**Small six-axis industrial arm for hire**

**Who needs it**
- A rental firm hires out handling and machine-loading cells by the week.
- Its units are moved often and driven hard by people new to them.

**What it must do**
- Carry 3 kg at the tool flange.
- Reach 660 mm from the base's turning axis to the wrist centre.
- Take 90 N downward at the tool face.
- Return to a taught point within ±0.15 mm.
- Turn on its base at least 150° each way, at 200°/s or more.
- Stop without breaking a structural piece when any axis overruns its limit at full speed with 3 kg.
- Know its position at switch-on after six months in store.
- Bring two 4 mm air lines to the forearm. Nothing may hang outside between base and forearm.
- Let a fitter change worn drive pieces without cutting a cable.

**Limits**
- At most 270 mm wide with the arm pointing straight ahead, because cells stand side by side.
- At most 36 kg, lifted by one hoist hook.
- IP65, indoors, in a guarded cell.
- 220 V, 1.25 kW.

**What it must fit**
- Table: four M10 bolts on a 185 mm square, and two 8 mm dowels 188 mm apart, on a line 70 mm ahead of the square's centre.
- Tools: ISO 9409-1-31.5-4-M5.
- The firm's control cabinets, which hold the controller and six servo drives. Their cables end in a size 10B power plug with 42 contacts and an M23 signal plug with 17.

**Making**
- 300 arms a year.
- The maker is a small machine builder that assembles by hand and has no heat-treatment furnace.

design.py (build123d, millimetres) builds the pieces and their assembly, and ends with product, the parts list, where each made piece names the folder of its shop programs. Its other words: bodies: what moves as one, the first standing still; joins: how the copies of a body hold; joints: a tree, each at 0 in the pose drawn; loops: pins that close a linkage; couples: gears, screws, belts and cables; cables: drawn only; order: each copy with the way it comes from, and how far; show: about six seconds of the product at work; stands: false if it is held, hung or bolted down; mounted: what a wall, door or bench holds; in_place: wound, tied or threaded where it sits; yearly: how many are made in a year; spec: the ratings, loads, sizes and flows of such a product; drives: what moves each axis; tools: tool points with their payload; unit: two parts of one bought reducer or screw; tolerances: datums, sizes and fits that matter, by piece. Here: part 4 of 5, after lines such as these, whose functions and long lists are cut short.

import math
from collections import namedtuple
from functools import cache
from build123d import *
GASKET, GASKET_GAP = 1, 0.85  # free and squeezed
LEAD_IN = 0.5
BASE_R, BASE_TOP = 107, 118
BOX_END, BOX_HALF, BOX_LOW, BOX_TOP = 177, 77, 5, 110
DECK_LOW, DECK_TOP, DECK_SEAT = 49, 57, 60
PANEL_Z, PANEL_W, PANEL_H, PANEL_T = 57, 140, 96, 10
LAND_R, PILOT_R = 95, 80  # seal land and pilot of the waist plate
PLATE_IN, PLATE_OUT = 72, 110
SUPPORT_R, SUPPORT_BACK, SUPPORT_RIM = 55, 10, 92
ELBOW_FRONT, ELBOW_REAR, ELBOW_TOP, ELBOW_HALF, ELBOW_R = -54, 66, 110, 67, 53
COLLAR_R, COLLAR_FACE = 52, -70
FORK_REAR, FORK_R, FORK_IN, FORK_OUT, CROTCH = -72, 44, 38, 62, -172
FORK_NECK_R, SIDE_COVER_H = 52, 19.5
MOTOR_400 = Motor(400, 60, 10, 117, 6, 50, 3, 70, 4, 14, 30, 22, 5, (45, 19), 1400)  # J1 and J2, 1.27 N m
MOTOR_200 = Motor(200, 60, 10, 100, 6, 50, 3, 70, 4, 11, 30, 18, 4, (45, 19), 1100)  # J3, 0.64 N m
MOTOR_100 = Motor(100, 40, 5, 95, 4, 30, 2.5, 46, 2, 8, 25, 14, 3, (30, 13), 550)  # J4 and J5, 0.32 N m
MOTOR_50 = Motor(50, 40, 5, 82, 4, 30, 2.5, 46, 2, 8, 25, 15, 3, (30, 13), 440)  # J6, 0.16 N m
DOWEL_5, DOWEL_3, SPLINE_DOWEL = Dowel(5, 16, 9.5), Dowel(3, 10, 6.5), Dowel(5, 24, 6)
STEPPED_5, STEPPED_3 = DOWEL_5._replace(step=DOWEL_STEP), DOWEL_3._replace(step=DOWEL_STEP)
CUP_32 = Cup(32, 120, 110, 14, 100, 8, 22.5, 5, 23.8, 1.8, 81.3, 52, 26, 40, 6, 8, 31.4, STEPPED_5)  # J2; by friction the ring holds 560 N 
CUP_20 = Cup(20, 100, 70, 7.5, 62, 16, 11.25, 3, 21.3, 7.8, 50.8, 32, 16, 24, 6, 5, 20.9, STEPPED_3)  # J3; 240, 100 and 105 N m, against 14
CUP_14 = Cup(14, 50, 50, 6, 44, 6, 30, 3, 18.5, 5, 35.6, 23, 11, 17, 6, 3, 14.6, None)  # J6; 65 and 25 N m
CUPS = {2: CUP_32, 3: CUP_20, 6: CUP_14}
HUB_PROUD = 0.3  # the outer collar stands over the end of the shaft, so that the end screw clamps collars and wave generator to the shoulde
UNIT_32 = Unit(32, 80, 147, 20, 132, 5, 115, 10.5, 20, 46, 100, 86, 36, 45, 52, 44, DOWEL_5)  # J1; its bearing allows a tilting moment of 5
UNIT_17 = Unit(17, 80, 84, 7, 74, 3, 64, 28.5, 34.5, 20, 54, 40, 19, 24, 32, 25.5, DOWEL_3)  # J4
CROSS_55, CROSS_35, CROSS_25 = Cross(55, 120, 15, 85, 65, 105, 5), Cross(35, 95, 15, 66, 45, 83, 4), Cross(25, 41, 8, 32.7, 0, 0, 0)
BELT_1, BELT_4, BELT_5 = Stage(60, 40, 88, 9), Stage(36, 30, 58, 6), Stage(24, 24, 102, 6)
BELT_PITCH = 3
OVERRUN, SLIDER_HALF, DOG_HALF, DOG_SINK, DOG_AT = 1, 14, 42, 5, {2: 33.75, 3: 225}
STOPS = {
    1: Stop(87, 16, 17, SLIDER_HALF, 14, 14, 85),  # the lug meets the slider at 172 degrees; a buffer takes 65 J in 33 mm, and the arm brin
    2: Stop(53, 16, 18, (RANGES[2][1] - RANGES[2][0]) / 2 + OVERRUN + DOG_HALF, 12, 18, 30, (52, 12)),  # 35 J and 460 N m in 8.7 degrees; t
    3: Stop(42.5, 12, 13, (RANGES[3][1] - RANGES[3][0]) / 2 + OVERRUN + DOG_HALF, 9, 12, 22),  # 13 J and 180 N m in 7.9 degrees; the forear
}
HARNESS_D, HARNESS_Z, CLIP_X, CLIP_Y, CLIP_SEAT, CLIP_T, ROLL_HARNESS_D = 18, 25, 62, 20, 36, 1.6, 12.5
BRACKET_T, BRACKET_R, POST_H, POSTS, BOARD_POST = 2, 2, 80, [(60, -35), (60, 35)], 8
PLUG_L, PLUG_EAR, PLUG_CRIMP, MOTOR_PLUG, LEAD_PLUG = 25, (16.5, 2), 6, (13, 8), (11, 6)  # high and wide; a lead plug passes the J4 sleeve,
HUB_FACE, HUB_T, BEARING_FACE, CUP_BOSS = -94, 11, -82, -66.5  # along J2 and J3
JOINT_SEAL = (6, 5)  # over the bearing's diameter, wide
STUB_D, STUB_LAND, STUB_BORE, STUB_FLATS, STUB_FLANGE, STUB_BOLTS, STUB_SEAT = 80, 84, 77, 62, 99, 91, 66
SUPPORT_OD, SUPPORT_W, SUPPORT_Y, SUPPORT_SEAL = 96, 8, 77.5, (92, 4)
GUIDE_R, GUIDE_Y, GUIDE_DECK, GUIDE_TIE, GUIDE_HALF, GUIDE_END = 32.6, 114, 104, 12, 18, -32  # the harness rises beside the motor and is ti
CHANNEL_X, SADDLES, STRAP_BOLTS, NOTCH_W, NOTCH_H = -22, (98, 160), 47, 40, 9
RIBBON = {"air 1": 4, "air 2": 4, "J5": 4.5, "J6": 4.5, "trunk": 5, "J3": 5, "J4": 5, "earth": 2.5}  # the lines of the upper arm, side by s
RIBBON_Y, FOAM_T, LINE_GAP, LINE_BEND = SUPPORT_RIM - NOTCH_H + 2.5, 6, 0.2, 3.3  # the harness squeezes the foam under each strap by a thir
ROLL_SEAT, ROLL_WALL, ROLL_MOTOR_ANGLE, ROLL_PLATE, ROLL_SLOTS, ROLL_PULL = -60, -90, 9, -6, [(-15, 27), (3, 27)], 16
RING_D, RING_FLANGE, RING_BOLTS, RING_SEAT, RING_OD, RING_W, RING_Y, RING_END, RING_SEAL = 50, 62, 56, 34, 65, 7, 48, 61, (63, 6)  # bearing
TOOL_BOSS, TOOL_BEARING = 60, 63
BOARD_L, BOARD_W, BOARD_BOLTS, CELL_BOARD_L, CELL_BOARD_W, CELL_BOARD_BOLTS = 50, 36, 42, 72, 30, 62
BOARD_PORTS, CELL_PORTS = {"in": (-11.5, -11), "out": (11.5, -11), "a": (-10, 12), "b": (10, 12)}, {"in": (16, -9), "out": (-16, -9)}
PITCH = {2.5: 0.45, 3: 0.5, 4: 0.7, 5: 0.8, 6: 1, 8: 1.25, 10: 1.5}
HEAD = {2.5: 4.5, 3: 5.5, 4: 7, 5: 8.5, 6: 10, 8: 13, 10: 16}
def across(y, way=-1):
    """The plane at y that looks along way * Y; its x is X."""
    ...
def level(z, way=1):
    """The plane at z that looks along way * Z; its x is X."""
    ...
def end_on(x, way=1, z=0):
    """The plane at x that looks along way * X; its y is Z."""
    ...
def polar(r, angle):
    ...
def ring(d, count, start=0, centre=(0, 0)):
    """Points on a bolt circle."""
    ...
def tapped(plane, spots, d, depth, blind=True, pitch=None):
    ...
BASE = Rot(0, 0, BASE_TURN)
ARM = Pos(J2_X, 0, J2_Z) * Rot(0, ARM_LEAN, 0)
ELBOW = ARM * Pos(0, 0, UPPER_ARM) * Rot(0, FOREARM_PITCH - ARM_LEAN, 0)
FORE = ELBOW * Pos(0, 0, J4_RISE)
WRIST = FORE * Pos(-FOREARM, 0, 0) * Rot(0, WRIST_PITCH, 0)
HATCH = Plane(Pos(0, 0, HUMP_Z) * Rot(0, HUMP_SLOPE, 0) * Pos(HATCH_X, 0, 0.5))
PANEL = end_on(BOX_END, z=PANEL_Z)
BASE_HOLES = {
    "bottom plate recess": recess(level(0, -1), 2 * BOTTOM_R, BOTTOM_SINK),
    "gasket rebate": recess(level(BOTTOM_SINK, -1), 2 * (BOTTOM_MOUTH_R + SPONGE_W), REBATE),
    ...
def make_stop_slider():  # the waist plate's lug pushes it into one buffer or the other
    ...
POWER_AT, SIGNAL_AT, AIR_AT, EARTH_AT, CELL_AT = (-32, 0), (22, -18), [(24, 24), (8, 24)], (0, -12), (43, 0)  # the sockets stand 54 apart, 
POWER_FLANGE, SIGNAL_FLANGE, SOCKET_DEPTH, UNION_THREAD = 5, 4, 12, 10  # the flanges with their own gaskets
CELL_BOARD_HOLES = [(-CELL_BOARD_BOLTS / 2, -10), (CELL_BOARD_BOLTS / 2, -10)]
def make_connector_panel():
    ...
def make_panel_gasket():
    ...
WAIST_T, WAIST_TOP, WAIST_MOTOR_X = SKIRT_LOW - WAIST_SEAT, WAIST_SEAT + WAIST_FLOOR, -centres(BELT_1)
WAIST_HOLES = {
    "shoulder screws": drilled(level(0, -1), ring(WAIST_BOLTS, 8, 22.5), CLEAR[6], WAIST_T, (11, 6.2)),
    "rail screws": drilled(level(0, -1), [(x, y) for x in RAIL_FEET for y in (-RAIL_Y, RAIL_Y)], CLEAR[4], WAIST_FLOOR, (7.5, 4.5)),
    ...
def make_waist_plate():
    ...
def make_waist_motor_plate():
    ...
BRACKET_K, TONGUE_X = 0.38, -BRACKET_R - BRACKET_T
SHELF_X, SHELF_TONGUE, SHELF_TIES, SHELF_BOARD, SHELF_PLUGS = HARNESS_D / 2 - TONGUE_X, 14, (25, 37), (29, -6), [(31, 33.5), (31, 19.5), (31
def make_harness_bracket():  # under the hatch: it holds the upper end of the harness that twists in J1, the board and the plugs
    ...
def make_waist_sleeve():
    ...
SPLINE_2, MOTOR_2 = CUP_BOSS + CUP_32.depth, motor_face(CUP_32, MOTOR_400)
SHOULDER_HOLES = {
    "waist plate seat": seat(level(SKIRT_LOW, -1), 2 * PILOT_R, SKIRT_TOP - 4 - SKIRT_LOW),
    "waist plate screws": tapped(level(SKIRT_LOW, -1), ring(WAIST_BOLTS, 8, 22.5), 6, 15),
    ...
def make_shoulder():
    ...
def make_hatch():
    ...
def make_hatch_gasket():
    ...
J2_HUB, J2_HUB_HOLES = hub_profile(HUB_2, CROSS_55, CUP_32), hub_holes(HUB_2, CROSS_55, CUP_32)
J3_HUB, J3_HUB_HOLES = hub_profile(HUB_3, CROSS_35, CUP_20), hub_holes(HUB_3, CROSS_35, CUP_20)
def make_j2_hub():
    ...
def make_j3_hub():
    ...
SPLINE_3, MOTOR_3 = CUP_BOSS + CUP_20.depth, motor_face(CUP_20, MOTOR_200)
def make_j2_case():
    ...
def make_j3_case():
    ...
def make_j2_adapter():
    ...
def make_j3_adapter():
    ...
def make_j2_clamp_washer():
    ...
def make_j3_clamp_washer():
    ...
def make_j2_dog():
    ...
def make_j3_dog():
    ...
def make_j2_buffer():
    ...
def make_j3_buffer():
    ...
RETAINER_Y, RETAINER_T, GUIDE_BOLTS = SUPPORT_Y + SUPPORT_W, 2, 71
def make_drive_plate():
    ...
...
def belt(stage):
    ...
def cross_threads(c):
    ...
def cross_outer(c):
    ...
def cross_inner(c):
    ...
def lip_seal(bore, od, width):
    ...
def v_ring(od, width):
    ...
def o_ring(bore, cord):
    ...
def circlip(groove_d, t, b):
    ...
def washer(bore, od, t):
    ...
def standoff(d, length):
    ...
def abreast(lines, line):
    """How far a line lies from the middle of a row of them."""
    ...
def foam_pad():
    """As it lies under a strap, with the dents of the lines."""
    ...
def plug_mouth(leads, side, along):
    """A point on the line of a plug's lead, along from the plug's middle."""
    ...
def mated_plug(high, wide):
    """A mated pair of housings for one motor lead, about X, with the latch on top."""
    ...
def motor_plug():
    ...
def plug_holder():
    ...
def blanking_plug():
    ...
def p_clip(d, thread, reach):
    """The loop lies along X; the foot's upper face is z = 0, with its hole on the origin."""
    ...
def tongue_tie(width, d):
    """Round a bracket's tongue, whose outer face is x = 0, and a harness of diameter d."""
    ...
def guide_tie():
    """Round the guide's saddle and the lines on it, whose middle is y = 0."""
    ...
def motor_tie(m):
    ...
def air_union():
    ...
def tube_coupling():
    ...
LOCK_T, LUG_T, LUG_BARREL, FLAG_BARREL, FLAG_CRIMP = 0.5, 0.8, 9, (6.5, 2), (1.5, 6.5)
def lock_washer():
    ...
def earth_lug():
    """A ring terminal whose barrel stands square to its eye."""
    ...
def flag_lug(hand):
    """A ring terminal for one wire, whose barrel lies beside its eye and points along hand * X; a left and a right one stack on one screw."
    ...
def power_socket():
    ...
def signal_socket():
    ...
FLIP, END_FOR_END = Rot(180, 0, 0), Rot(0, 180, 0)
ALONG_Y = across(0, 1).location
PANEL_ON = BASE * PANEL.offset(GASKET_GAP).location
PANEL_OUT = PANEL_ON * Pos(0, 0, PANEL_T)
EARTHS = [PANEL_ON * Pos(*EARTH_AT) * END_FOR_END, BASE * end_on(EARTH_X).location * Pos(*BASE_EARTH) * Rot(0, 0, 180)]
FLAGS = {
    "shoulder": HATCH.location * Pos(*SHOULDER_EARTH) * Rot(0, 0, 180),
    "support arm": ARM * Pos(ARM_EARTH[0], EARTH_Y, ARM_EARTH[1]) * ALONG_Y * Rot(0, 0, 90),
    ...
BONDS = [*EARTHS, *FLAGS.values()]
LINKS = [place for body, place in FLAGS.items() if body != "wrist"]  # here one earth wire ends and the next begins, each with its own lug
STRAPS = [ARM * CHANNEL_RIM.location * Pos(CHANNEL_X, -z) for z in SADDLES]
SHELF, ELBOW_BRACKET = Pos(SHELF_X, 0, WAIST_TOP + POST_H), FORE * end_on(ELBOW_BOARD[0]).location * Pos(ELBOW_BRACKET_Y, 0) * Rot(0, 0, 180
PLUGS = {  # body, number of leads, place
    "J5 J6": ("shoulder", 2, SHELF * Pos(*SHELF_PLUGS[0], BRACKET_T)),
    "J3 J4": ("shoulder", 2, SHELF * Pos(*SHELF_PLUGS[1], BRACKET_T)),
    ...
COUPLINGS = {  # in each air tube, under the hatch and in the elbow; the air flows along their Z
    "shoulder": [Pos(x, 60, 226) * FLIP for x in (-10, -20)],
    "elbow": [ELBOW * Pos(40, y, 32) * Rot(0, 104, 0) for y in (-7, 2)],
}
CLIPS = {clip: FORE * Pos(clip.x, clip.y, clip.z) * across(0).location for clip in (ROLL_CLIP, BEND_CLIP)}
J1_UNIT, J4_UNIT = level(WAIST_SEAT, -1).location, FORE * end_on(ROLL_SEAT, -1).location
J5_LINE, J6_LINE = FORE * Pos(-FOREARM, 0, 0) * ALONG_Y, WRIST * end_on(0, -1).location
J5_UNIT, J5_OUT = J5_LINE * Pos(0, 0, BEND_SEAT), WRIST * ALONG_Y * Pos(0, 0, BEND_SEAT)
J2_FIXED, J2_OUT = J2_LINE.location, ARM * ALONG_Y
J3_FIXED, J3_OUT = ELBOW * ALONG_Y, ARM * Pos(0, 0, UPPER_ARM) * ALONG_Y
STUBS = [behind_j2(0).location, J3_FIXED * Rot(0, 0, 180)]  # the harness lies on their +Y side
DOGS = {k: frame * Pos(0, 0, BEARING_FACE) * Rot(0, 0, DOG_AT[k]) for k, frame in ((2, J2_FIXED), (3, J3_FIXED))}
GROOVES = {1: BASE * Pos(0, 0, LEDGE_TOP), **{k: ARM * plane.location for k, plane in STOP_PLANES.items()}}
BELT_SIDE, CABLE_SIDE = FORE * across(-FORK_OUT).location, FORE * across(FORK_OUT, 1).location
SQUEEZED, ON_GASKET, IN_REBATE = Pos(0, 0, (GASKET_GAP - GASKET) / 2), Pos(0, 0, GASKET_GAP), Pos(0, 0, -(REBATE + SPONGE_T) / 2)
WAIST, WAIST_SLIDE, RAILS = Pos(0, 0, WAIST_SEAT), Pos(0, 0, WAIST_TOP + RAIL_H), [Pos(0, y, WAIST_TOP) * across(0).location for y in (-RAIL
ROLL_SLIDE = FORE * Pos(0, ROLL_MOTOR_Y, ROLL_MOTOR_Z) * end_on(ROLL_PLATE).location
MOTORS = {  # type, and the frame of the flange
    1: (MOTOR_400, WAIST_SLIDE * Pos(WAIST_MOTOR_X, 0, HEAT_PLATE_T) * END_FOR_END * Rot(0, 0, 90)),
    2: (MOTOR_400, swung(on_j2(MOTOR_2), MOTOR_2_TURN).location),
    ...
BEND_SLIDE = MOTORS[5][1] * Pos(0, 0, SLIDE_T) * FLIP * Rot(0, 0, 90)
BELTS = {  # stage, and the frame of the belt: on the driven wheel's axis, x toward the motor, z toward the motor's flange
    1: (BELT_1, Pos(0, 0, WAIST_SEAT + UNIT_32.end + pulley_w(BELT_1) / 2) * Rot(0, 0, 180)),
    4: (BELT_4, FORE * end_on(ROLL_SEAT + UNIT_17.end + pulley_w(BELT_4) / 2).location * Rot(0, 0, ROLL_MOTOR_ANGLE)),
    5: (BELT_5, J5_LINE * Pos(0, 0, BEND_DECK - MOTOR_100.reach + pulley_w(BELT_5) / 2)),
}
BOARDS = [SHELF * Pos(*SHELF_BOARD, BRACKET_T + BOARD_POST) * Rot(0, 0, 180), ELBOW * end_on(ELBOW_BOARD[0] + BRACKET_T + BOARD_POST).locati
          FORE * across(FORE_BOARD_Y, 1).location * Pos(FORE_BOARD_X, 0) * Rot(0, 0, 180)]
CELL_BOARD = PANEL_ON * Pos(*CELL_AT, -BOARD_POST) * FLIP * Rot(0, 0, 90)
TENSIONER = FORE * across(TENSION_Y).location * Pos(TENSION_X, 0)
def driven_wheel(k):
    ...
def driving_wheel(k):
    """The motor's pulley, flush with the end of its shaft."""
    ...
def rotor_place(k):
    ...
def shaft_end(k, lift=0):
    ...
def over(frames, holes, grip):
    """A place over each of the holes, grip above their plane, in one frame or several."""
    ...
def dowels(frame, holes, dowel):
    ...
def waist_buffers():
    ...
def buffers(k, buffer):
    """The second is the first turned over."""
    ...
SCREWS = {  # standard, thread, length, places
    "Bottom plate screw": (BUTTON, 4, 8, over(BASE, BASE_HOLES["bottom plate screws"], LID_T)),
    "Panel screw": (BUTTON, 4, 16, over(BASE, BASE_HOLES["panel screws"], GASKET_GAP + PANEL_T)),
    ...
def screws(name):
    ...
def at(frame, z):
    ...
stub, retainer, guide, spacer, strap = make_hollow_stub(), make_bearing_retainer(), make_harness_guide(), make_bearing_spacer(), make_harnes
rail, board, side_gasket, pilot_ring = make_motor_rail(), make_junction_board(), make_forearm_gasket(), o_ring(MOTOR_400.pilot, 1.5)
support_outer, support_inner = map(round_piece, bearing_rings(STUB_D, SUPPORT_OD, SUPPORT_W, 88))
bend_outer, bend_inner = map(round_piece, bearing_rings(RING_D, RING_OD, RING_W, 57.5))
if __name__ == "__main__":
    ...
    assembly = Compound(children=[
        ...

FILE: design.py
        BASE * PANEL.location * SQUEEZED * make_panel_gasket(),  # Panel gasket-1
        PANEL_ON * make_connector_panel(),  # Connector panel-1
        PANEL_OUT * Pos(*POWER_AT) * power_socket(),  # Power socket-1
        PANEL_OUT * Pos(*SIGNAL_AT) * signal_socket(),  # Signal socket-1
        *[place * lock_washer() for place in BONDS],  # Earth lock washer
        *[at(place, LOCK_T) * earth_lug() for place in EARTHS],  # Earth lug
        *[at(place, LOCK_T) * flag_lug(-1) for place in FLAGS.values()],  # Earth flag lug
        *[at(place, LOCK_T + LUG_T) * flag_lug(1) for place in LINKS],  # Earth link lug
        *[PANEL_OUT * Pos(*spot) * air_union() for spot in AIR_AT],  # Air union
        *[CELL_BOARD * Pos(*spot, -BOARD_POST) * standoff(3, BOARD_POST) for spot in CELL_BOARD_HOLES],  # Battery board post
        CELL_BOARD * make_battery_board(),  # Battery board-1
        at(GROOVES[1], -STOPS[1].depth) * make_stop_slider(),  # Stop slider-1
        *waist_buffers(),  # Stop buffer
        *dowels(BASE, BASE_HOLES["J1 output dowel"], DOWEL_5),  # Waist dowel
        Pos(0, 0, BASE_TOP - 7) * lip_seal(2 * LAND_R, 203, 7),  # Waist seal-1
        at(BASE, DECK_LOW - 2) * make_waist_sleeve(),  # Waist sleeve-1
        BASE * Pos(CLIP_X, CLIP_Y, CLIP_SEAT) * p_clip(HARNESS_D, 4, CLIP_Y),  # Harness clip-1

        BASE * J1_UNIT * unit_output(UNIT_32),  # J1 reducer output-1
        J1_UNIT * unit_housing(UNIT_32),  # J1 reducer housing-1
        at(driven_wheel(1) * FLIP, UNIT_32.end) * unit_input(UNIT_32),  # J1 reducer input-1
        driven_wheel(1) * bolted_pulley(BELT_1, UNIT_32),  # J1 input pulley-1
        driving_wheel(1) * keyed_pulley(BELT_1, MOTOR_400),  # J1 motor pulley-1
        BELTS[1][1] * belt(BELT_1),  # J1 belt-1
        MOTORS[1][1] * servo_case(MOTOR_400),  # J1 motor-1
        rotor_place(1) * servo_rotor(MOTOR_400),  # J1 rotor-1
        WAIST * make_waist_plate(),  # Waist plate-1
        *dowels(WAIST, WAIST_HOLES["shoulder dowel"], DOWEL_5),  # Waist dowel
        *[place * rail for place in RAILS],  # Motor rail
        WAIST_SLIDE * make_waist_motor_plate(),  # Waist motor plate-1
        *[Pos(*spot, WAIST_TOP) * standoff(4, POST_H) for spot in POSTS],  # Bracket post
        SHELF * make_harness_bracket(),  # Harness bracket-1
        *[SHELF * Pos(TONGUE_X, 0, z) * tongue_tie(SHELF_TONGUE, HARNESS_D) for z in SHELF_TIES],  # Waist tie
        *[place * Pos(*spot, -BOARD_POST) * standoff(3, BOARD_POST) for place in BOARDS[:2] for spot in ring(BOARD_BOLTS, 2)],  # Board post
        *[place * board for place in BOARDS],  # Junction board
        Pos() * make_shoulder(),  # Shoulder-1
        HATCH.location * IN_REBATE * make_hatch_gasket(),  # Hatch gasket-1
        HATCH.location * make_hatch(),  # Hatch-1

        MOTORS[2][1] * servo_case(MOTOR_400),  # J2 motor-1
        rotor_place(2) * servo_rotor(MOTOR_400),  # J2 rotor-1
        *[at(MOTORS[k][1], 0.6) * pilot_ring for k in (2, 3)],  # Motor O ring
        STUBS[0] * make_j2_adapter(),  # J2 adapter-1
        rotor_place(2) * shaft_collar(CUP_32, MOTOR_400, "spacer"),  # J2 shaft spacer-1
        rotor_place(2) * shaft_collar(CUP_32, MOTOR_400, "collar"),  # J2 shaft collar-1
        shaft_end(2, -CUP_32.dip) * END_FOR_END * wave_generator(CUP_32, MOTOR_400),  # J2 wave generator-1
        shaft_end(2, HUB_PROUD) * washer(5.3, 20, 1.2),  # J2 shaft washer-1
        at(J2_FIXED, SPLINE_2) * circular_spline(CUP_32),  # J2 circular spline-1
        *dowels(Pos(), SHOULDER_HOLES["spline dowel"], SPLINE_DOWEL),  # Spline dowel
        at(J2_OUT, SPLINE_2) * flexspline(CUP_32),  # J2 flexspline-1
        at(J2_OUT, CUP_BOSS + boss_t(CUP_32)) * make_j2_clamp_washer(),  # J2 clamp washer-1
        J2_FIXED * make_j2_case(),  # J2 case-1
        at(J2_FIXED, BEARING_FACE) * Rot(0, 0, DOG_AT[2] + 22.5) * cross_outer(CROSS_55),  # J2 bearing outer ring-1
        at(J2_OUT, BEARING_FACE) * cross_inner(CROSS_55),  # J2 bearing inner ring-1
        J2_OUT * make_j2_hub(),  # J2 hub-1
        *dowels(J2_OUT, J2_HUB_HOLES["flexspline dowels"], CUP_32.dowel),  # J2 flexspline dowel
        DOGS[2] * make_j2_dog(),  # J2 dog-1

        ARM * make_drive_plate(),  # Drive plate-1
        *(dowels(J2_OUT, J2_HUB_HOLES["dowels"], DOWEL_5) + dowels(J3_OUT, J3_HUB_HOLES["dowels"], DOWEL_5)),  # Hub dowel
        *buffers(2, make_j2_buffer()),  # J2 buffer
        *buffers(3, make_j3_buffer()),  # J3 buffer
        at(J2_OUT, -PLATE_IN) * FLIP * lip_seal(CROSS_55.od, CROSS_55.od + JOINT_SEAL[0], JOINT_SEAL[1]),  # J2 seal-1
        at(J3_OUT, -PLATE_IN) * FLIP * lip_seal(CROSS_35.od, CROSS_35.od + JOINT_SEAL[0], JOINT_SEAL[1]),  # J3 seal-1
        *[frame * stub for frame in STUBS],  # Hollow stub
        ARM * make_support_plate(),  # Support plate-1
        *[at(frame, PLATE_IN + LEAD_IN) * lip_seal(STUB_LAND, *SUPPORT_SEAL) for frame in (J2_OUT, J3_OUT)],  # Support seal
        *[at(frame, SUPPORT_Y) * support_outer for frame in (J2_OUT, J3_OUT)],  # Support bearing outer ring
        *[at(frame, SUPPORT_Y) * support_inner for frame in (J2_FIXED, J3_FIXED)],  # Support bearing inner ring
        *[at(frame, RETAINER_Y) * retainer for frame in STUBS],  # Bearing retainer
        *[frame * guide for frame in STUBS],  # Harness guide
        *[frame * Pos(0, GUIDE_TIE, GUIDE_Y) * across(0).location * guide_tie() for frame in STUBS],  # Guide tie
        *[frame * spacer for frame in (J2_OUT, J3_OUT)],  # Bearing spacer
        *[place * strap for place in STRAPS],  # Harness strap
        *[place * foam_pad() for place in STRAPS],  # Foam pad
        *[place * plug_holder() for _, leads, place in PLUGS.values() if leads == 2],  # Plug holder
        *[place * Pos(*plug_mouth(2, side, 0)) * mated_plug(*LEAD_PLUG) for _, leads, place in PLUGS.values() if leads == 2 for side in (1, -1)],  # Lead plug
        *[place * motor_plug() for _, leads, place in PLUGS.values() if leads == 1],  # Motor plug
        *[place * tube_coupling() for places in COUPLINGS.values() for place in places],  # Tube coupling
        ARM * across(SUPPORT_RIM + GASKET_GAP).location * SQUEEZED * make_channel_gasket(),  # Channel gasket-1
        ARM * make_channel_cover(),  # Channel cover-1

        J3_OUT * make_j3_hub(),  # J3 hub-1
        *dowels(J3_OUT, J3_HUB_HOLES["flexspline dowels"], CUP_20.dowel),  # J3 flexspline dowel
        DOGS[3] * make_j3_dog(),  # J3 dog-1
        at(J3_OUT, BEARING_FACE) * cross_inner(CROSS_35),  # J3 bearing inner ring-1
        at(J3_FIXED, BEARING_FACE) * Rot(0, 0, 22.5) * cross_outer(CROSS_35),  # J3 bearing outer ring-1
        J3_FIXED * make_j3_case(),  # J3 case-1
        at(J3_OUT, SPLINE_3) * flexspline(CUP_20),  # J3 flexspline-1
        at(J3_OUT, CUP_BOSS + boss_t(CUP_20)) * make_j3_clamp_washer(),  # J3 clamp washer-1
        at(J3_FIXED, SPLINE_3) * circular_spline(CUP_20),  # J3 circular spline-1
        shaft_end(3, -CUP_20.dip) * END_FOR_END * wave_generator(CUP_20, MOTOR_200),  # J3 wave generator-1
        shaft_end(3, HUB_PROUD) * washer(4.3, 15, 1),  # J3 shaft washer-1
        rotor_place(3) * shaft_collar(CUP_20, MOTOR_200, "spacer"),  # J3 shaft spacer-1
        rotor_place(3) * shaft_collar(CUP_20, MOTOR_200, "collar"),  # J3 shaft collar-1
        J3_FIXED * make_j3_adapter(),  # J3 adapter-1
        MOTORS[3][1] * servo_case(MOTOR_200),  # J3 motor-1
        rotor_place(3) * servo_rotor(MOTOR_200),  # J3 rotor-1
        ELBOW * make_elbow(),  # Elbow-1
        ELBOW * end_on(ELBOW_REAR).location * SQUEEZED * make_elbow_gasket(),  # Elbow gasket-1
        ELBOW * make_elbow_cover(),  # Elbow cover-1
        ELBOW_BRACKET * make_elbow_bracket(),  # Elbow bracket-1
        *[ELBOW_BRACKET * Pos(TONGUE_X, 0, z) * tongue_tie(ELBOW_TONGUE, ROLL_HARNESS_D) for z in ELBOW_TIES],  # Roll tie

        MOTORS[4][1] * servo_case(MOTOR_100),  # J4 motor-1
        rotor_place(4) * servo_rotor(MOTOR_100),  # J4 rotor-1
        ROLL_SLIDE * make_roll_motor_plate(),  # Roll motor plate-1
        *[place * washer(3, 7, 1) for place in over(ELBOW, ELBOW_HOLES["tension screw"], 0)],  # Sealing washer
        driving_wheel(4) * keyed_pulley(BELT_4, MOTOR_100),  # J4 motor pulley-1
        BELTS[4][1] * belt(BELT_4),  # J4 belt-1
        driven_wheel(4) * bolted_pulley(BELT_4, UNIT_17),  # J4 input pulley-1
        at(driven_wheel(4) * FLIP, UNIT_17.end) * unit_input(UNIT_17),  # J4 reducer input-1
        J4_UNIT * unit_housing(UNIT_17),  # J4 reducer housing-1
        J4_UNIT * unit_output(UNIT_17),  # J4 reducer output-1
        FORE * end_on(COLLAR_FACE + 3, -1).location * v_ring(96, 6),  # Roll seal-1
        FORE * end_on(ROLL_WALL - 3).location * make_roll_sleeve(),  # Roll sleeve-1
        FORE * make_forearm(),  # Forearm-1
        *dowels(FORE, FOREARM_HOLES["J4 output dowel"], STEPPED_3),  # Output dowel
        CLIPS[ROLL_CLIP] * p_clip(ROLL_CLIP.d, 3, ROLL_CLIP.reach),  # Roll clip-1
        CLIPS[BEND_CLIP] * p_clip(BEND_CLIP.d, 3, BEND_CLIP.reach),  # Bend clip-1
        FORE * end_on(CROTCH, -1).location * blanking_plug(),  # Blanking plug-1
        *[side * SQUEEZED * side_gasket for side in (BELT_SIDE, CABLE_SIDE)],  # Forearm gasket
        BELT_SIDE * ON_GASKET * make_belt_cover(),  # Belt cover-1
        CABLE_SIDE * ON_GASKET * make_cable_cover(),  # Cable cover-1
        *[CABLE_SIDE * ON_GASKET * Pos(*spot, SIDE_COVER_H) * air_union() for spot in AIR_OUT],  # Air union

        MOTORS[5][1] * servo_case(MOTOR_100),  # J5 motor-1

        rotor_place(5) * servo_rotor(MOTOR_100),  # J5 rotor-1
        BEND_SLIDE * make_motor_plate(),  # Motor plate-1
        TENSIONER * make_tension_block(),  # Tension block-1
        *[wheel(5) * keyed_pulley(BELT_5, MOTOR_100) for wheel in (driving_wheel, driven_wheel)],  # J5 pulley
        BELTS[5][1] * belt(BELT_5),  # J5 belt-1
        at(driven_wheel(5), MOTOR_100.seat - BEND_BACK) * bend_input(),  # J5 reducer input-1
        J5_UNIT * bend_housing(),  # J5 reducer housing-1
        J5_OUT * bend_output(),  # J5 reducer output-1
        WRIST * make_wrist(),  # Wrist-1
        *dowels(WRIST, WRIST_HOLES["J5 output dowel"], STEPPED_3),  # Output dowel
        WRIST * ALONG_Y * make_cable_ring(),  # Cable ring-1
        WRIST * ALONG_Y * make_bend_sleeve(),  # Bend sleeve-1
        at(J5_LINE, RING_Y - RING_SEAL[1] - LEAD_IN) * lip_seal(RING_D, *RING_SEAL),  # J5 seal-1
        at(J5_LINE, RING_Y) * bend_outer,  # J5 bearing outer ring-1
        at(J5_LINE, RING_Y) * bend_inner,  # J5 bearing inner ring-1
        at(J5_LINE, CABLE_RING_GROOVE[1]) * circlip(CABLE_RING_GROOVE[0], 2, 4.8),  # Ring circlip-1

        MOTORS[6][1] * servo_case(MOTOR_50),  # J6 motor-1
        rotor_place(6) * servo_rotor(MOTOR_50),  # J6 rotor-1
        at(MOTORS[6][1], 0.6) * o_ring(MOTOR_50.pilot, 1.5),  # J6 O ring-1
        J6_LINE * make_j6_adapter(),  # J6 adapter-1
        shaft_end(6, -CUP_14.dip) * END_FOR_END * wave_generator(CUP_14, MOTOR_50),  # J6 wave generator-1
        shaft_end(6, HUB_PROUD) * washer(3.7, 11, 0.8),  # J6 shaft washer-1
        rotor_place(6) * shaft_collar(CUP_14, MOTOR_50, "spacer"),  # J6 shaft spacer-1
        rotor_place(6) * shaft_collar(CUP_14, MOTOR_50, "collar"),  # J6 shaft collar-1
        at(MOTORS[6][1], MOTOR_50.outlets[0] + 9 - MOTOR_50.length) * motor_tie(MOTOR_50),  # Motor tie-1
        at(J6_LINE, SPLINE_6) * FLIP * circular_spline(CUP_14),  # J6 circular spline-1
        at(J6_LINE, SPLINE_6) * FLIP * flexspline(CUP_14),  # J6 flexspline-1
        J6_LINE * make_nose(),  # Nose-1
        J6_LINE * make_j6_disc(),  # J6 disc-1
        at(J6_LINE, TOOL_BEARING) * cross_outer(CROSS_25),  # J6 bearing outer ring-1
        at(J6_LINE, TOOL_BEARING) * cross_inner(CROSS_25),  # J6 bearing inner ring-1
        J6_LINE * make_nose_cap(),  # Nose cap-1
        at(J6_LINE, TOOL_SHOULDER + 4.7) * FLIP * lip_seal(30, 37, 4),  # Flange seal-1
        J6_LINE * make_tool_flange(),  # Tool flange-1

        *screws("Bottom plate screw"),  # Bottom plate screw
        *screws("Panel screw"),  # Panel screw
        *screws("Power socket screw"),  # Power socket screw
        *screws("Signal socket screw"),  # Signal socket screw
        *screws("Earth screw"),  # Earth screw
        *screws("Earth link screw"),  # Earth link screw
        *screws("Battery board screw"),  # Battery board screw
        *screws("Board screw"),  # Board screw
        *screws("J1 output screw"),  # J1 output screw
        *screws("Waist sleeve screw"),  # Waist sleeve screw
        *screws("J1 flange screw"),  # J1 flange screw
        *screws("J1 pulley screw"),  # J1 pulley screw
        *screws("J1 motor screw"),  # J1 motor screw
        *screws("Rail screw"),  # Rail screw
        *screws("J1 plate screw"),  # J1 plate screw
        *screws("J1 tension screw"),  # J1 tension screw
        *screws("Bracket screw"),  # Bracket screw
        *screws("Plug screw"),  # Plug screw
        *screws("Clip screw"),  # Clip screw
        *screws("Forearm clip screw"),  # Forearm clip screw
        *screws("Waist plate screw"),  # Waist plate screw
        *screws("Hatch screw"),  # Hatch screw
        *screws("J2 motor screw"),  # J2 motor screw
        *screws("J2 shaft screw"),  # J2 shaft screw
        *screws("J2 adapter screw"),  # J2 adapter screw
        *screws("J2 spline screw"),  # J2 spline screw
        *screws("J2 bearing screw"),  # J2 bearing screw
        *screws("J2 dog screw"),  # J2 dog screw
        *screws("J2 hub screw"),  # J2 hub screw
        *screws("J2 flexspline screw"),  # J2 flexspline screw
        *screws("J2 ring screw"),  # J2 ring screw
        *screws("Stub screw"),  # Stub screw
        *screws("Retainer screw"),  # Retainer screw
        *screws("Guide screw"),  # Guide screw
        *screws("J3 motor screw"),  # J3 motor screw
        *screws("J3 shaft screw"),  # J3 shaft screw
        *screws("J3 spline screw"),  # J3 spline screw
        *screws("J3 bearing screw"),  # J3 bearing screw
        *screws("J3 dog screw"),  # J3 dog screw
        *screws("J3 hub screw"),  # J3 hub screw
        *screws("J3 flexspline screw"),  # J3 flexspline screw
        *screws("J3 ring screw"),  # J3 ring screw
        *screws("Jacking screw"),  # Jacking screw
        *screws("Strap screw"),  # Strap screw
        *screws("Channel cover screw"),  # Channel cover screw
        *screws("J4 flange screw"),  # J4 flange screw
        *screws("J4 pulley screw"),  # J4 pulley screw
        *screws("J4 motor screw"),  # J4 motor screw
        *screws("J4 plate screw"),  # J4 plate screw
        *screws("J4 tension screw"),  # J4 tension screw
        *screws("Elbow cover screw"),  # Elbow cover screw
        *screws("J4 output screw"),  # J4 output screw
        *screws("Roll sleeve screw"),  # Roll sleeve screw
        *screws("J5 flange screw"),  # J5 flange screw
        *screws("J5 output screw"),  # J5 output screw
        *screws("J5 motor screw"),  # J5 motor screw
        *screws("J5 plate screw"),  # J5 plate screw
        *screws("Tension block screw"),  # Tension block screw
        *screws("Tension screw"),  # Tension screw
        *screws("Pulley set screw"),  # Pulley set screw
        *screws("Cable ring screw"),  # Cable ring screw
        *screws("Belt cover screw"),  # Belt cover screw
        *screws("Cable cover screw"),  # Cable cover screw
        *screws("Nose screw"),  # Nose screw
        *screws("Nose cap screw"),  # Nose cap screw
        *screws("J6 flexspline screw"),  # J6 flexspline screw
        *screws("J6 spline screw"),  # J6 spline screw
        *screws("J6 motor screw"),  # J6 motor screw
        *screws("J6 shaft screw"),  # J6 shaft screw
    ])


# ================================================================ the product
def copies(*names):
    """Copy names: a name with a number stands as it is, a screw gives its whole set, any other piece its first copy."""
    return [c for n in names for c in ([n] if n.rpartition("-")[2].isdigit() else numbers(n, 1, len(SCREWS[n][3]) if n in SCREWS else 1))]


def numbers(name, first, last):
    return [f"{name}-{k}" for k in range(first, last + 1)]


def share(name, k):
    """The half of a set of screws that belongs to J2 (1) or J3 (2)."""
    count = len(SCREWS[name][3]) // 2
    return name, (k - 1) * count + 1, k * count


def stub_set(k):
    return [*(f"{n}-{k}" for n in ("Hollow stub", "Support bearing inner ring", "Bearing retainer", "Harness guide", "Guide tie")),
            *(c for n in ("Stub screw", "Retainer screw", "Guide screw") for c in numbers(*share(n, k)))]


def bond(body):
    """Lock washer, lugs and screw of a link's earth bond."""
    k = list(FLAGS).index(body) + 1
    top = (f"Earth link lug-{k}", f"Earth link screw-{k}") if k <= len(LINKS) else (f"Earth screw-{len(EARTHS) + 1}",)
    return f"Earth lock washer-{k + len(EARTHS)}", f"Earth flag lug-{k}", *top


def point(frame, *xyz):
    return [round(v, 4) for v in (frame * Pos(*xyz)).position]


def way(frame, *xyz):
    return [round(v, 7) for v in ((frame * Pos(*xyz)).position - frame.position).normalized()]


def made(material, finish, *names):
    return {n: {"folder": n.lower().replace(" ", "_"), "material": material, "finish": finish} for n in names}


def bought(what, material, finish, grams, *threads, **more):
    return {"bought": what, "material": material, "finish": finish, "grams": grams, **({"threads": [t for group in threads for t in group]} if threads else {}), **more}


def female(holes):
    return [{"male": False, "d": holes.d, "pitch": holes.pitch, "from": point(holes.plane.location, *spot, 0), "to": point(holes.plane.location, *spot, -holes.depth)} for spot in holes.spots]


def male(d, length, pitch=None):
    return [{"male": True, "d": d, "pitch": pitch or PITCH[d], "from": [0, 0, 0], "to": [0, 0, -length]}]


def servo_pieces(k):
    m = MOTORS[k][0]
    what = (f"AC servo motor {m.watts} W, 220 V, {m.watts / 314:.2f} N m, 3000 rpm (6000 top), {m.frame} frame, with shaft oil seal, 24 V spring brake and 17 bit multi-turn absolute encoder, "
            + ("flying leads" if f"J{k}" in PLUGS else "two sockets"))
    return {f"J{k} motor": bought(what, "aluminium", "black paint", 0.8 * m.grams),
            f"J{k} rotor": bought(what, "steel", "bright steel", 0.2 * m.grams, female(tapped(level(m.reach), [(0, 0)], end_thread(m), 12)))}


def cup_pieces(k, cup, torque, grams):
    what = (f"strain wave reducer, cup component set {cup.size}, {cup.ratio} to 1, {torque} N m, wave generator with Oldham coupling and keyed bore {MOTORS[k][0].shaft}, "
            f"output drilled {cup.boss_screws} x M{cup.boss_thread}, with its grease {'SK-1A' if cup.size > 17 else 'SK-2'}")
    return {f"J{k} circular spline": bought(what, "cast iron", "grey steel", 0.5 * grams), f"J{k} flexspline": bought(what, "alloy steel", "bright steel", 0.2 * grams),
            f"J{k} wave generator": bought(what, "bearing steel", "bright steel", 0.3 * grams)}


def collar_pieces(k):
    m = MOTORS[k][0]
    return {f"J{k} shaft {which}": {"bought": f"ground spacing collar with keyway, {m.shaft} x {m.shaft + 6} x {high - low:.1f}", "material": "steel", "finish": "blackened steel"}
            for which, (low, high) in collar_spans(CUPS[k], m).items()}


def unit_pieces(k, what, grams, output, *inlet):
    return {f"J{k} reducer housing": bought(what, "alloy steel", "grey steel", round(0.71 * grams)), f"J{k} reducer output": bought(what, "bearing steel", "bright steel", round(0.2 * grams), female(output)),
            f"J{k} reducer input": bought(what, "alloy steel", "bright steel", round(0.09 * grams), *map(female, inlet))}


def bearing_pieces(name, what, grams, *threads):
    return {name + " outer ring": bought(what, "bearing steel", "ground steel", round(0.6 * grams)), name + " inner ring": bought(what, "bearing steel", "ground steel", round(0.4 * grams), *threads)}


def pulley_piece(teeth, stage, bore, grams, *threads):
    return bought(f"timing pulley HTD 3M, {teeth} teeth, {stage.width} mm belt, {bore}", "aluminium 6061", "aluminium", grams, *threads)


def post_piece(d, length, grams):
    return bought(f"male-female hexagon standoff M{d} x {length} + {2 * d}, {HEAD[d]} across flats, steel", "steel", "zinc steel", grams, male(d, 2 * d), female(tapped(level(length), [(0, 0)], d, 2 * d)))


def hinge(name, on, moves, frame, limits=None):
    return {"name": name, "type": "hinge", "on": on, "moves": moves, "at": point(frame, 0, 0, 0), "axis": way(frame, 0, 0, 1), **({"range": limits} if limits else {})}


def put(direction, travel, *names):
    return {"put": [c for n in names for c in ([n] if n[0] == "@" else copies(n))], "from": direction, "travel": travel}


def fasten(name, first=1, last=None):
    _, _, length, places = SCREWS[name]
    return put(way(places[first - 1], 0, 0, 1), length + 8, *numbers(name, first, last or len(places)))


def earthing(k, direction):
    return [put(direction, 80, f"Earth lock washer-{k}"), put(direction, 80, f"Earth lug-{k}"), fasten("Earth screw", k, k)]


def bonding(body, direction):
    k = list(FLAGS).index(body) + 1
    return [*(put(direction, 80, copy) for copy in bond(body)[:-1]), fasten("Earth link screw", k, k)]


def onto_shaft(k, direction):
    return [*(put(direction, 40, f"J{k} {name}") for name in ("shaft spacer", "wave generator", "shaft collar", "shaft washer")), fasten(f"J{k} shaft screw")]


def tied(copy):
    return {"put": [copy], "in_place": "tied"}


def group(name, first, *steps):
    return {"group": name, "steps": [{"put": copies(first)}, *steps]}


def cable(d, finish, *legs):
    """A cable along legs (body, frame, corners...); it bends at each corner to a radius of LINE_BEND diameters."""
    path = [(body, Vector(point(frame, *corner))) for body, frame, *leg in legs for corner in leg]
    through = [(*path[0], (path[1][1] - path[0][1]).normalized())]
    for (_, before), (body, here), (_, after) in zip(path, path[1:], path[2:]):
        a, b = (here - before).normalized(), (after - here).normalized()
        reach = LINE_BEND * d * math.tan(math.radians(a.get_angle(b)) / 2)
        through += [(body, here - a * reach, a), (body, here + b * reach, b)] if reach > 1 else [(body, here, (a + b).normalized())]
    through.append((*path[-1], (path[-1][1] - path[-2][1]).normalized()))
    return {"d": d, "finish": finish, "through": [[body, [round(v, 2) for v in p], [round(v, 4) for v in t]] for body, p, t in through]}


def back(leg):
    body, frame, *points = leg
    return body, frame, *points[::-1]


def to_motor(k, body, socket, aside=0, ahead=0):
    """The last leg of a lead, into the power (0) or encoder (1) outlet of a motor, from its side or from the flange."""
    x, y, z = motor_sockets(MOTORS[k][0])[socket]
    return body, MOTORS[k][1], (x + aside, y, z + ahead), (x, y, z)


def to_board(k, port, rise):
    return ("shoulder", "elbow", "forearm")[k], BOARDS[k], (*BOARD_PORTS[port], rise), (*BOARD_PORTS[port], PORT_Z)


def to_plug(name, side, run):
    """The last leg of a lead, into the end of a plug that the sign of run names."""
    body, leads, frame = PLUGS[name]
    return body, frame, plug_mouth(leads, side, run), plug_mouth(leads, side, math.copysign(PLUG_CRIMP, run))


def to_lug(k, rise):
    return "base", EARTHS[k], (0, LUG_BARREL, rise), (0, LUG_BARREL, 4)


def to_flag(body, run):
    """The last leg of an earth wire, into the lower lug from -X or the upper one from +X."""
    return body, FLAGS[body], *((x, FLAG_BARREL[0], LOCK_T + LUG_T * (run > 0) + FLAG_BARREL[1]) for x in (run, math.copysign(FLAG_CRIMP[0] + 1, run)))


def through_waist(top, p=0, q=0):
    """Through the clip under the deck and up the sleeve of J1 to the ties: the lines twist over 240 mm."""
    return [("base", BASE, (72, q, HARNESS_Z + p), (p, q, HARNESS_Z + p)), ("shoulder", BASE, (p, q, SHELF.position.Z + SHELF_TIES[0]), (p, q, top))]


def from_panel(line, top):
    """A fold that lets the panel come out 70 mm; then the nine lines close round the signal trunk."""
    slot, s = list(BUNDLE).index(line), abreast(BUNDLE, line)
    y = POWER_AT[0] + BUNDLE["air 1"] - s
    start, z = AIR_AT[slot] if slot < len(AIR_AT) else (y, 19)
    fold = [(140, 97), (112, 97), (112, 60), (150, 60), (150, HARNESS_Z), (129, HARNESS_Z)]
    return [("base", BASE, *((x, start, PANEL_Z + z) for x in (SOCKET_BACK, 161)), *((x, y, z) for x, z in fold), (85, -8 - s, 37 - s ** 2 / 19)),
            *through_waist(top, *polar(HARNESS_D / 2 - 2.4, -math.degrees(s / (HARNESS_D / 2 - 2.4))))]


def over_guide(k, s):
    """Up beside the motor, through the stub and over the guide's saddle to its tie: all of this lies still."""
    return ("shoulder", "elbow")[k], STUBS[k], (s, GUIDE_R, GUIDE_Y), (s, GUIDE_TIE, GUIDE_Y)


def bow(k, s):
    """The slack from a guide's tie to its strap. Each line is 11 to 22 mm longer than its shortest way, with its bends, at the worst end of the joint's range and with the buffer crushed."""
    blend = 0.5 + s / (2 * GUIDE_HALF)
    (run,), *places = ([a + (b - a) * blend for a, b in zip(*pair)] for pair in zip(*BOWS[k]))
    return [("support arm", STUBS[k], ((s, -s)[k], GUIDE_TIE - run, GUIDE_Y)), ("support arm", ARM, *places, (CHANNEL_X + s, RIBBON_Y, SADDLES[k] + (-9, 9)[k]))]


def through_j2(line):
    """Past the waist motor and over the J2 guide to the first strap."""
    s = abreast(RIBBON, line)
    return [("shoulder", SHOULDER, (-45, RIBBON_SIDE, 210 + s), (0.414 * s - 62, RIBBON_SIDE, 210 + s)), ("shoulder", STUBS[0], (s, GUIDE_R, RIBBON_SIDE)), over_guide(0, s), *bow(0, s)]


def through_j3(line):
    """From the second strap over the J3 guide, and back over the J3 motor."""
    s = abreast(RIBBON, line)
    return [*map(back, bow(1, s)[::-1]), back(over_guide(1, -s)), ("elbow", ELBOW, (s, 43 + s, GUIDE_R))]


def through_upper_arm(line):
    return [*through_j2(line), *through_j3(line)]


def through_roll(line, start, run):
    """From the ties in the elbow along the sleeve of J4, and past the J5 motor through the roll clip: all six lines twist over the 225 mm between these two grips, round the earth wire."""
    p, q = polar(ROLL_HARNESS_D / 2 - 2.3, 72 * ROLL_LINES.index(line)) if line in ROLL_LINES else (0, 0)
    y, z = ROLL_CLIP.y + ROLL_CLIP.d / 2 + 2, ROLL_CLIP.z - ROLL_CLIP.reach
    first, second = (x + 0.85 * (q * y + p * z) / math.hypot(y, z) for x in ROLL_BENDS)
    return [("elbow", FORE, (start, q, p), (ELBOW_BOARD[0] + ELBOW_TIES[0], q, p)), ("forearm", FORE, (first, q, p), (second, y + q, z + p), (ROLL_CLIP.x - run, y + q, z + p))]


def through_bend_clip(d, angle, start, end):
    p, q = polar((BEND_CLIP.d - d) / 2, angle)
    return "forearm", CLIPS[BEND_CLIP], *((x, p - BEND_CLIP.reach, -q - BEND_CLIP.d / 2 - 2) for x in (start, end))


def power_lead(k, *legs):
    return cable(BUNDLE[f"J{k}"], "black rubber", *legs)


def to_coupling(body, k, run):
    return body, COUPLINGS[body][k - 1], (0, 0, run), (0, 0, math.copysign(1, run))


def to_union(k, run):
    (x, z), y = AIR_OUT[k - 1], FORK_OUT + GASKET_GAP + SIDE_COVER_H - SOCKET_DEPTH
    return "forearm", FORE, (x, y - run, -z), (x, y, -z)


def air_tubes(k, top, in_elbow, start, in_forearm):
    """Three lengths of one line. Beyond the roll clip it lies still, in a loop of 135 mm that lets the cable cover come off by 80."""
    line = f"air {k}"
    s = abreast(RIBBON, line)
    return [cable(BUNDLE[line], "blue plastic", *legs) for legs in (
        [*from_panel(line, top), to_coupling("shoulder", k, -27)],
        [back(to_coupling("shoulder", k, 20 + 3 * k)), ("shoulder", SHOULDER, (-25 - 7 * k, RIBBON_SIDE, 210 + s)), *through_upper_arm(line), to_coupling("elbow", k, -27)],
        [back(to_coupling("elbow", k, 17)), ("elbow", ELBOW, *in_elbow), *through_roll(line, start, 10), ("forearm", FORE, *in_forearm), to_union(k, 17)])]


def earth_wire(*legs):
    return cable(BUNDLE["earth"], "yellow rubber", *legs)


SHOULDER, SOCKET_BACK, PORT_Z, RIBBON_SIDE, SIGNAL = Pos(), BOX_END + GASKET_GAP + PANEL_T - SOCKET_DEPTH, 7.6, 46, "green rubber"
BUNDLE = {"air 1": 4, "air 2": 4, "earth": 2.5, "J5": 4.5, "J6": 4.5, "J4": 5, "J3": 5, "J2": 5, "J1": 5}
BOWS = (  # at J2 and at J3, for the ribbon's front and rear edge: the straight run from the tie, then the corners
    ([(33,), (-45, 108, 15), (-46, 97, 22), (-49, 85, 52), (-46, 89, 61)], [(21,), (-19, 117, 38), (-28, 113, 60), (-3, 89, 55), (5, 77, 70)]),
    ([(9,), (-12, 110, 239), (-38, 119, 188), (-55, 66, 212)], [(8,), (27, 115, 236), (10, 106, 205), (-1, 79, 187)]),
)
ROLL_LINES, ROLL_BENDS = ["J5", "J6", "air 2", "air 1", "trunk"], (-105, -113)
# Every line parts under the hatch, and each that passes J4 again in the elbow: a motor lead at its plug, the trunk at the board, an air tube at its coupling and the earth between the two lugs of a bond.
# A new J1 or J4 belt then passes over the loose ends. The J2 and J3 motors come out after that, once the loose ends are drawn through the stubs and support plate and stub are off.
# Plugs and lugs pass the sleeves one by one. Where they twist or bend, the lines are loose fine-strand ETFE cores in greased sleeves.
# From the bend clip to the motor's tie the leads of J6 have 145 and 150 mm, where J5's range asks 96 and 105; the slack lies under the cable cover and in the wrist's belly.
CABLES = [
    power_lead(1, *from_panel("J1", 269), ("shoulder", SHOULDER, (53, -25, 230)), to_plug("J1", 0, 38)),
    power_lead(2, *from_panel("J2", 244), ("shoulder", SHOULDER, (10, -24, 261), (61, -18, 235)), to_plug("J2", 0, 25)),
    power_lead(3, *from_panel("J3", 259), ("shoulder", SHOULDER, (55, 12, 248)), to_plug("J3 J4", -1, 25)),
    power_lead(4, *from_panel("J4", 264), ("shoulder", SHOULDER, (53, 21, 240)), to_plug("J3 J4", 1, 27)),
    power_lead(5, *from_panel("J5", 255), ("shoulder", SHOULDER, (47, 30, 239)), to_plug("J5 J6", 1, 39)),
    power_lead(6, *from_panel("J6", 256), ("shoulder", SHOULDER, (56, 27, 232)), to_plug("J5 J6", -1, 19)),
    power_lead(1, back(to_plug("J1", 0, -18)), ("shoulder", SHOULDER, (-4, -34, 215)), to_motor(1, "shoulder", 0, -6)),
    power_lead(2, back(to_plug("J2", 0, -14)), ("shoulder", SHOULDER, (-59, -35, 221), (-88, -33, 229), (-97, 5, 278), (-100, 18, 297), (-147, 21, 342)), to_motor(2, "shoulder", 0, ahead=7)),
    power_lead(3, back(to_plug("J3 J4", -1, -40)), *through_upper_arm("J3"), ("elbow", ELBOW, (39, 45, 41), (37, -25, -7)), to_motor(3, "elbow", 0, ahead=2)),
    power_lead(4, back(to_plug("J3 J4", 1, -22)), *through_upper_arm("J4"), to_motor(4, "elbow", 0, ahead=6)),
    power_lead(5, back(to_plug("J5 J6", 1, -10)), *through_upper_arm("J5"), ("elbow", ELBOW, (15, -18, 56)), to_plug("elbow", -1, -26)),
    power_lead(6, back(to_plug("J5 J6", -1, -22)), *through_upper_arm("J6"), ("elbow", ELBOW, (22, -16, 50)), to_plug("elbow", 1, -25)),
    power_lead(5, back(to_plug("elbow", -1, 35)), *through_roll("J5", 129, 9), ("forearm", FORE, (-176, 45, 28), (-116, 13, 22)), to_motor(5, "forearm", 0, -5)),
    power_lead(6, back(to_plug("elbow", 1, 49)), ("elbow", ELBOW, (86, 11, 49)), *through_roll("J6", 66, 5), ("forearm", FORE, (-146, 62, 20)), to_plug("J6", 0, -13)),
    power_lead(6, back(to_plug("J6", 0, 21)), through_bend_clip(4.5, 0, 9, -10), ("wrist", WRIST, (-7, 77, 24), (-13, 67, -1), (-5, 37, -4), (-14, 4, -38)), to_motor(6, "wrist", 0, ahead=15)),
    *air_tubes(1, 256, [(68, 0, 25)], 93, [(-180, 58, -22), (-149, 46, -25)]),
    *air_tubes(2, 249, [(82, 2, 22), (102, 5, 49)], 66, [(-174, 66, -14), (-143, 46, -36)]),
    earth_wire(("base", BASE, (SOCKET_BACK, -20, 34), (170, -20, 34)), to_lug(0, 20)),
    earth_wire(("base", BASE, (SOCKET_BACK, -20, 48), (162, -20, 48), (155, -91, 93), (145, 9, 54)), to_lug(1, 9)),
    earth_wire(*from_panel("earth", 238), ("shoulder", SHOULDER, (-1, 9, 248), (13, 10, 255)), to_flag("shoulder", -24)),
    earth_wire(back(to_flag("shoulder", 10)), *through_j2("earth"), ("support arm", ARM, (CHANNEL_X + abreast(RIBBON, "earth"), RIBBON_Y, 100)), to_flag("support arm", 8)),
    earth_wire(back(to_flag("support arm", -8)), ("support arm", ARM, (CHANNEL_X + abreast(RIBBON, "earth"), RIBBON_Y, 148)), *through_j3("earth"), ("elbow", ELBOW, (35, 57, 30), (42, 34, 28)), to_flag("elbow", 20)),
    earth_wire(back(to_flag("elbow", -23)), ("elbow", ELBOW, (82, -33, 34), (99, 8, 56)), *through_roll("earth", 67, 22), ("forearm", FORE, (-179, 59, -17)), to_flag("forearm", -8)),
    earth_wire(back(to_flag("forearm", 20)), through_bend_clip(2.5, 257, 18, -13), ("wrist", WRIST, (-6, 73, 6), (6, 55, -14)), to_flag("wrist", -11)),
    cable(4.5, SIGNAL, ("base", PANEL_OUT, (*SIGNAL_AT, -SOCKET_DEPTH), (*SIGNAL_AT, -28)), ("base", CELL_BOARD, (*CELL_PORTS["in"], 104), (*CELL_PORTS["in"], PORT_Z))),
    cable(5, SIGNAL, ("base", CELL_BOARD, (*CELL_PORTS["out"], PORT_Z), (*CELL_PORTS["out"], 23)), ("base", BASE, (117, 10, 20), (104, 0, 16)), *through_waist(264), to_board(0, "in", 49)),
    cable(5, SIGNAL, back(to_board(0, "out", 31)), ("shoulder", SHOULDER, (-9, 50, 218)), *through_upper_arm("trunk"), ("elbow", ELBOW, (28, 37, 40), (85, 4, 26)), to_board(1, "in", 20)),
    cable(4.5, SIGNAL, back(to_board(1, "out", 46)), ("elbow", ELBOW, (107, 10, 42)), *through_roll("trunk", 71, 9), ("forearm", FORE, (-154, 54, 13), (-173, 91, -3)), to_board(2, "in", 11)),
    cable(3.5, SIGNAL, back(to_board(0, "a", 16)), ("shoulder", SHOULDER, (11, -19, 240)), to_motor(1, "shoulder", 1, -12)),
    cable(3.5, SIGNAL, back(to_board(0, "b", 19)), ("shoulder", SHOULDER, (-31, -33, 229), (-86, -33, 236), (-92, -8, 267), (-104, 3, 301), (-143, 15, 336)), to_motor(2, "shoulder", 1, ahead=27)),
    cable(3.5, SIGNAL, back(to_board(1, "a", 14)), ("elbow", ELBOW, (82, -28, 33), (48, 27, 13)), to_motor(3, "elbow", 1, ahead=4)),
    cable(3.5, SIGNAL, back(to_board(1, "b", 17)), ("elbow", ELBOW, (76, -15, 56)), to_motor(4, "elbow", 1, -9)),
    cable(3.5, SIGNAL, back(to_board(2, "a", 17)), ("forearm", FORE, (-160, 73, 10), (-118, 49, -12)), to_motor(5, "forearm", 1, 7)),
    cable(3.5, SIGNAL, back(to_board(2, "b", 26)), through_bend_clip(3.5, 180, 2, -9), ("wrist", WRIST, (-8, 79, -10), (2, 29, -10), (-7, 5, -53)), to_motor(6, "wrist", 1, ahead=35)),
]

UP, DOWN, NEAR, FAR = [0, 0, 1], [0, 0, -1], [0, -1, 0], [0, 1, 0]
FRONT, REAR, NOSE_WAY, TAIL_WAY = way(FORE, -1, 0, 0), way(FORE, 1, 0, 0), way(WRIST, -1, 0, 0), way(WRIST, 1, 0, 0)
BEHIND, AHEAD, HATCH_WAY = way(BASE, 1, 0, 0), way(BASE, -1, 0, 0), way(HATCH.location, 0, 0, 1)
ORANGE, WHITE = "#d4612a paint", "white paint"
PAINTED_OVER = ("J2 ring screw", "J3 ring screw", "Jacking screw", "Belt cover screw", "Nose screw")  # bought plain; their heads are touched up after assembly

product = {
    "name": "Six-axis industrial robot arm, 3 kg",
    "yearly": 300,
    "pieces": {
        # The foundry heat treats every casting to T6 before it is machined; the preload of the joints needs its 165 MPa.
        **made("aluminium A356", WHITE, "Base"),
        **made("aluminium A356", ORANGE, "Shoulder", "Drive plate", "Support plate", "Channel cover", "Elbow", "Elbow cover", "Forearm", "Belt cover", "Cable cover", "Wrist"),
        **made("aluminium 6061-T6", ORANGE, "Nose", "J6 adapter"),
        **made("aluminium 6061-T6", "aluminium", "Waist plate", "J2 case", "J3 case", "J2 adapter", "J3 adapter", "Tension block", "Bearing spacer", "Motor rail", "Waist motor plate", "Roll motor plate"),
        **made("steel C45", "nickel", "Cable ring"),
        **made("steel C45", "blackened steel", "J6 disc", "J2 clamp washer", "J3 clamp washer"),
        **made("steel C45", "black paint", "Nose cap"),
        **made("aluminium 7075-T6", "aluminium", "J2 hub", "J3 hub", "Hollow stub", "Stop slider", "J2 dog", "J3 dog"),
        **made("aluminium 5052-H32", "aluminium", "Bottom plate"),
        **made("stainless steel 303", "stainless steel", "Tool flange"),
        **made("acetal (POM)", "white plastic", "Waist sleeve", "Roll sleeve", "Bend sleeve"),
        **made("PA6", "black plastic", "Harness guide"),
        **made("aluminium 5052-H32", ORANGE, "Hatch"),
        **made("aluminium 6061-T6", WHITE, "Connector panel"),
        **made("mild steel S235", "zinc steel", "Motor plate", "Harness strap", "Harness bracket", "Elbow bracket", "Bearing retainer"),
        **made("rubber NBR", "black rubber", "Panel gasket", "Channel gasket", "Elbow gasket", "Forearm gasket"),
        **made("foam", "black rubber", "Bottom gasket", "Hatch gasket"),  # closed-cell CR sponge, 0.15 MPa at a third
        **made("TPU", "yellow rubber", "J2 buffer", "J3 buffer"),  # 74 Shore D
        **made("FR4", "green plastic", "Junction board", "Battery board"),
        **{name: piece for k in MOTORS for name, piece in servo_pieces(k).items()},
        # The cup sets are ordered with the motor's bore, those of J2 and J3 also with larger output holes: eight M5 or M3 would slip at peak torque.
        **unit_pieces(1, "strain wave reducer, light hollow unit 32, 80 to 1, 118 N m, bore 36, tilting moment 580 N m", 3300, *unit_threads(UNIT_32)),
        **cup_pieces(2, CUP_32, 137, 890),
        **cup_pieces(3, CUP_20, 40, 280),
        **unit_pieces(4, "strain wave reducer, hollow unit 17, 80 to 1, 22 N m, bore 19", 1000, *unit_threads(UNIT_17)),
        **unit_pieces(5, "strain wave reducer, sealed unit 14 with input shaft, 80 to 1, 7.8 N m", 660, BEND_THREADS),
        **cup_pieces(6, CUP_14, 5.4, 90),
        **bearing_pieces("J2 bearing", "bolted crossed roller bearing 55 x 120 x 15, sealed, static 29.5 kN", 1000, female(cross_threads(CROSS_55))),
        **bearing_pieces("J3 bearing", "bolted crossed roller bearing 35 x 95 x 15, sealed, static 22.3 kN", 620, female(cross_threads(CROSS_35))),
        **bearing_pieces("J6 bearing", "crossed roller bearing 25 x 41 x 8, split outer ring, 3.83 kN", 50),
        **bearing_pieces("Support bearing", "thin-section ball bearing 80 x 96 x 8, sealed", 100),
        **bearing_pieces("J5 bearing", "ball bearing 6810-2RS C3, 50 x 65 x 7", 52),
        # The pulleys are stock blanks that the supplier bores and drills.
        "J1 input pulley": pulley_piece(BELT_1.driven, BELT_1, "bore 36, six screw holes", 56),
        "J1 motor pulley": pulley_piece(BELT_1.driver, BELT_1, "bore 14, keyway", 38, female(set_screw_hole(BELT_1, MOTOR_400))),
        "J4 input pulley": pulley_piece(BELT_4.driven, BELT_4, "bore 19, six screw holes", 16),
        "J4 motor pulley": pulley_piece(BELT_4.driver, BELT_4, "bore 8, keyway", 16, female(set_screw_hole(BELT_4, MOTOR_100))),
        "J5 pulley": pulley_piece(BELT_5.driver, BELT_5, "bore 8, keyway", 11, female(set_screw_hole(BELT_5, MOTOR_100))),
        **{f"J{k} belt": bought(f"timing belt round-tooth 3 mm, {s.width} wide, endless, {s.teeth * BELT_PITCH} long, {s.teeth} teeth", "rubber", "black rubber", 4, flexible=True) for k, (s, _) in BELTS.items()},
        "J2 shaft washer": bought("large or penny washer M5, 20 x 1.2, zinc steel", "steel", "zinc steel", 3),
        "J3 shaft washer": bought("large or penny washer M4, 15 x 1, zinc steel", "steel", "zinc steel", 1.3),
        "J6 shaft washer": bought("large or penny washer ISO7093 M3.5, 11 x 0.8, zinc steel", "steel", "zinc steel", 0.5),
        **{name: piece for k in CUPS for name, piece in collar_pieces(k).items()},
        "Ring circlip": bought("shaft circlip DIN 471 50 x 2, groove 47 x 2.15", "spring steel", "blackened steel", 10, flexible=True),

        "Waist seal": bought("dust lip seal 190 x 203 x 7, NBR", "rubber NBR", "black rubber", 25),
        **{f"J{k} seal": bought(f"lip seal {c.od} x {c.od + JOINT_SEAL[0]} x {JOINT_SEAL[1]}, NBR, turned to size by the seal maker", "rubber NBR", "black rubber", grams)
           for k, c, grams in ((2, CROSS_55, 5), (3, CROSS_35, 4))},
        "Support seal": bought("lip seal 84 x 92 x 4, NBR, turned to size by the seal maker", "rubber NBR", "black rubber", 4),
        "J5 seal": bought("rotary shaft seal 50 x 63 x 6, NBR", "rubber NBR", "black rubber", 9),
        "Sealing washer": bought("sealing washer M3, 7 x 1, nylon", "nylon", "white plastic", 0.1),
        "Flange seal": bought("rotary shaft seal 30 x 37 x 4, NBR", "rubber NBR", "black rubber", 2),
        "Roll seal": bought("face lip seal 87 x 96 x 6, NBR, turned to size by the seal maker", "rubber NBR", "black rubber", 6),
        "Motor O ring": {"bought": "ORING 50x1.5"},
        "J6 O ring": {"bought": "ORING 30x1.5"},
        "Blanking plug": bought("rubber blanking plug for a 50 mm hole, 5 mm wall", "rubber NBR", "black rubber", 6),
        "Harness clip": bought("lined P-clip DIN 3016, 18 x 12", "steel", "zinc steel", 9),
        **{name: bought(f"lined P-clip DIN 3016, {clip.d} x 9", "steel", "zinc steel", 3) for name, clip in (("Roll clip", ROLL_CLIP), ("Bend clip", BEND_CLIP))},
        **{name: bought(f"cable tie 3.6 x {length}, nylon", "nylon", "black plastic", length / 250, flexible=True) for name, length in (("Waist tie", 140), ("Guide tie", 140), ("Roll tie", 140), ("Motor tie", 200))},
        "Stop buffer": bought(f"polyurethane bar {STOPS[1].width} x {STOPS[1].height}, 95 Shore A, cut {STOPS[1].length} long", "polyurethane rubber", "yellow rubber", 19),
        **{name: bought(f"hardened dowel pin {dowel.d} m6 x {dowel.length}, steel, ISO 8734", "hardened steel, 60 HRC", "ground steel", grams)
           for name, dowel, grams in (("Hub dowel", DOWEL_5, 2.5), ("Waist dowel", DOWEL_5, 2.5), ("Spline dowel", SPLINE_DOWEL, 3.7))},
        **{name: bought(f"hardened stepped dowel pin {dowel.d} m6 x {dowel.length}, end {dowel.d - dowel.step:g} x {dowel.length - dowel.held:g}, steel", "hardened steel, 60 HRC", "ground steel", grams)
           for name, dowel, grams in (("J2 flexspline dowel", STEPPED_5, 2.5), ("J3 flexspline dowel", STEPPED_3, 0.6), ("Output dowel", STEPPED_3, 0.6))},
        "Foam pad": bought("self-adhesive EPDM foam tape 9 x 6, cut 40 long", "EPDM foam", "black rubber", 0.3),
        "Lead plug": bought("latching wire-to-wire plug and socket, keyed, 8 contacts in two rows at 2.5 mm, 250 V 6.5 A", "nylon", "black plastic", 2.5),
        "Plug holder": bought("connector clip with a screw foot, for two housings 6 wide", "nylon", "black plastic", 1.5),
        "Motor plug": bought("latching wire-to-wire plug and socket with a screw foot, keyed, 8 contacts at 3 mm, 250 V 8.5 A", "nylon", "black plastic", 3.5),
        "Bracket post": post_piece(4, POST_H, 26),
        "Board post": post_piece(3, BOARD_POST, 2),
        "Battery board post": post_piece(3, BOARD_POST, 2),
        "Air union": bought("push-in bulkhead union M10 x 1, 4 mm tube, 10 bar, with O-ring under the hexagon", "brass", "nickel", 10, male(10, UNION_THREAD, 1)),
        "Tube coupling": bought("straight push-in coupling for 4 mm tube, 10 bar", "nylon", "black plastic", 1.5),
        "Power socket": bought("heavy-duty panel connector size 10B, 42 contacts and earth, 250 V 10 A, IP65, with flange gasket", "aluminium", "grey paint", 150),
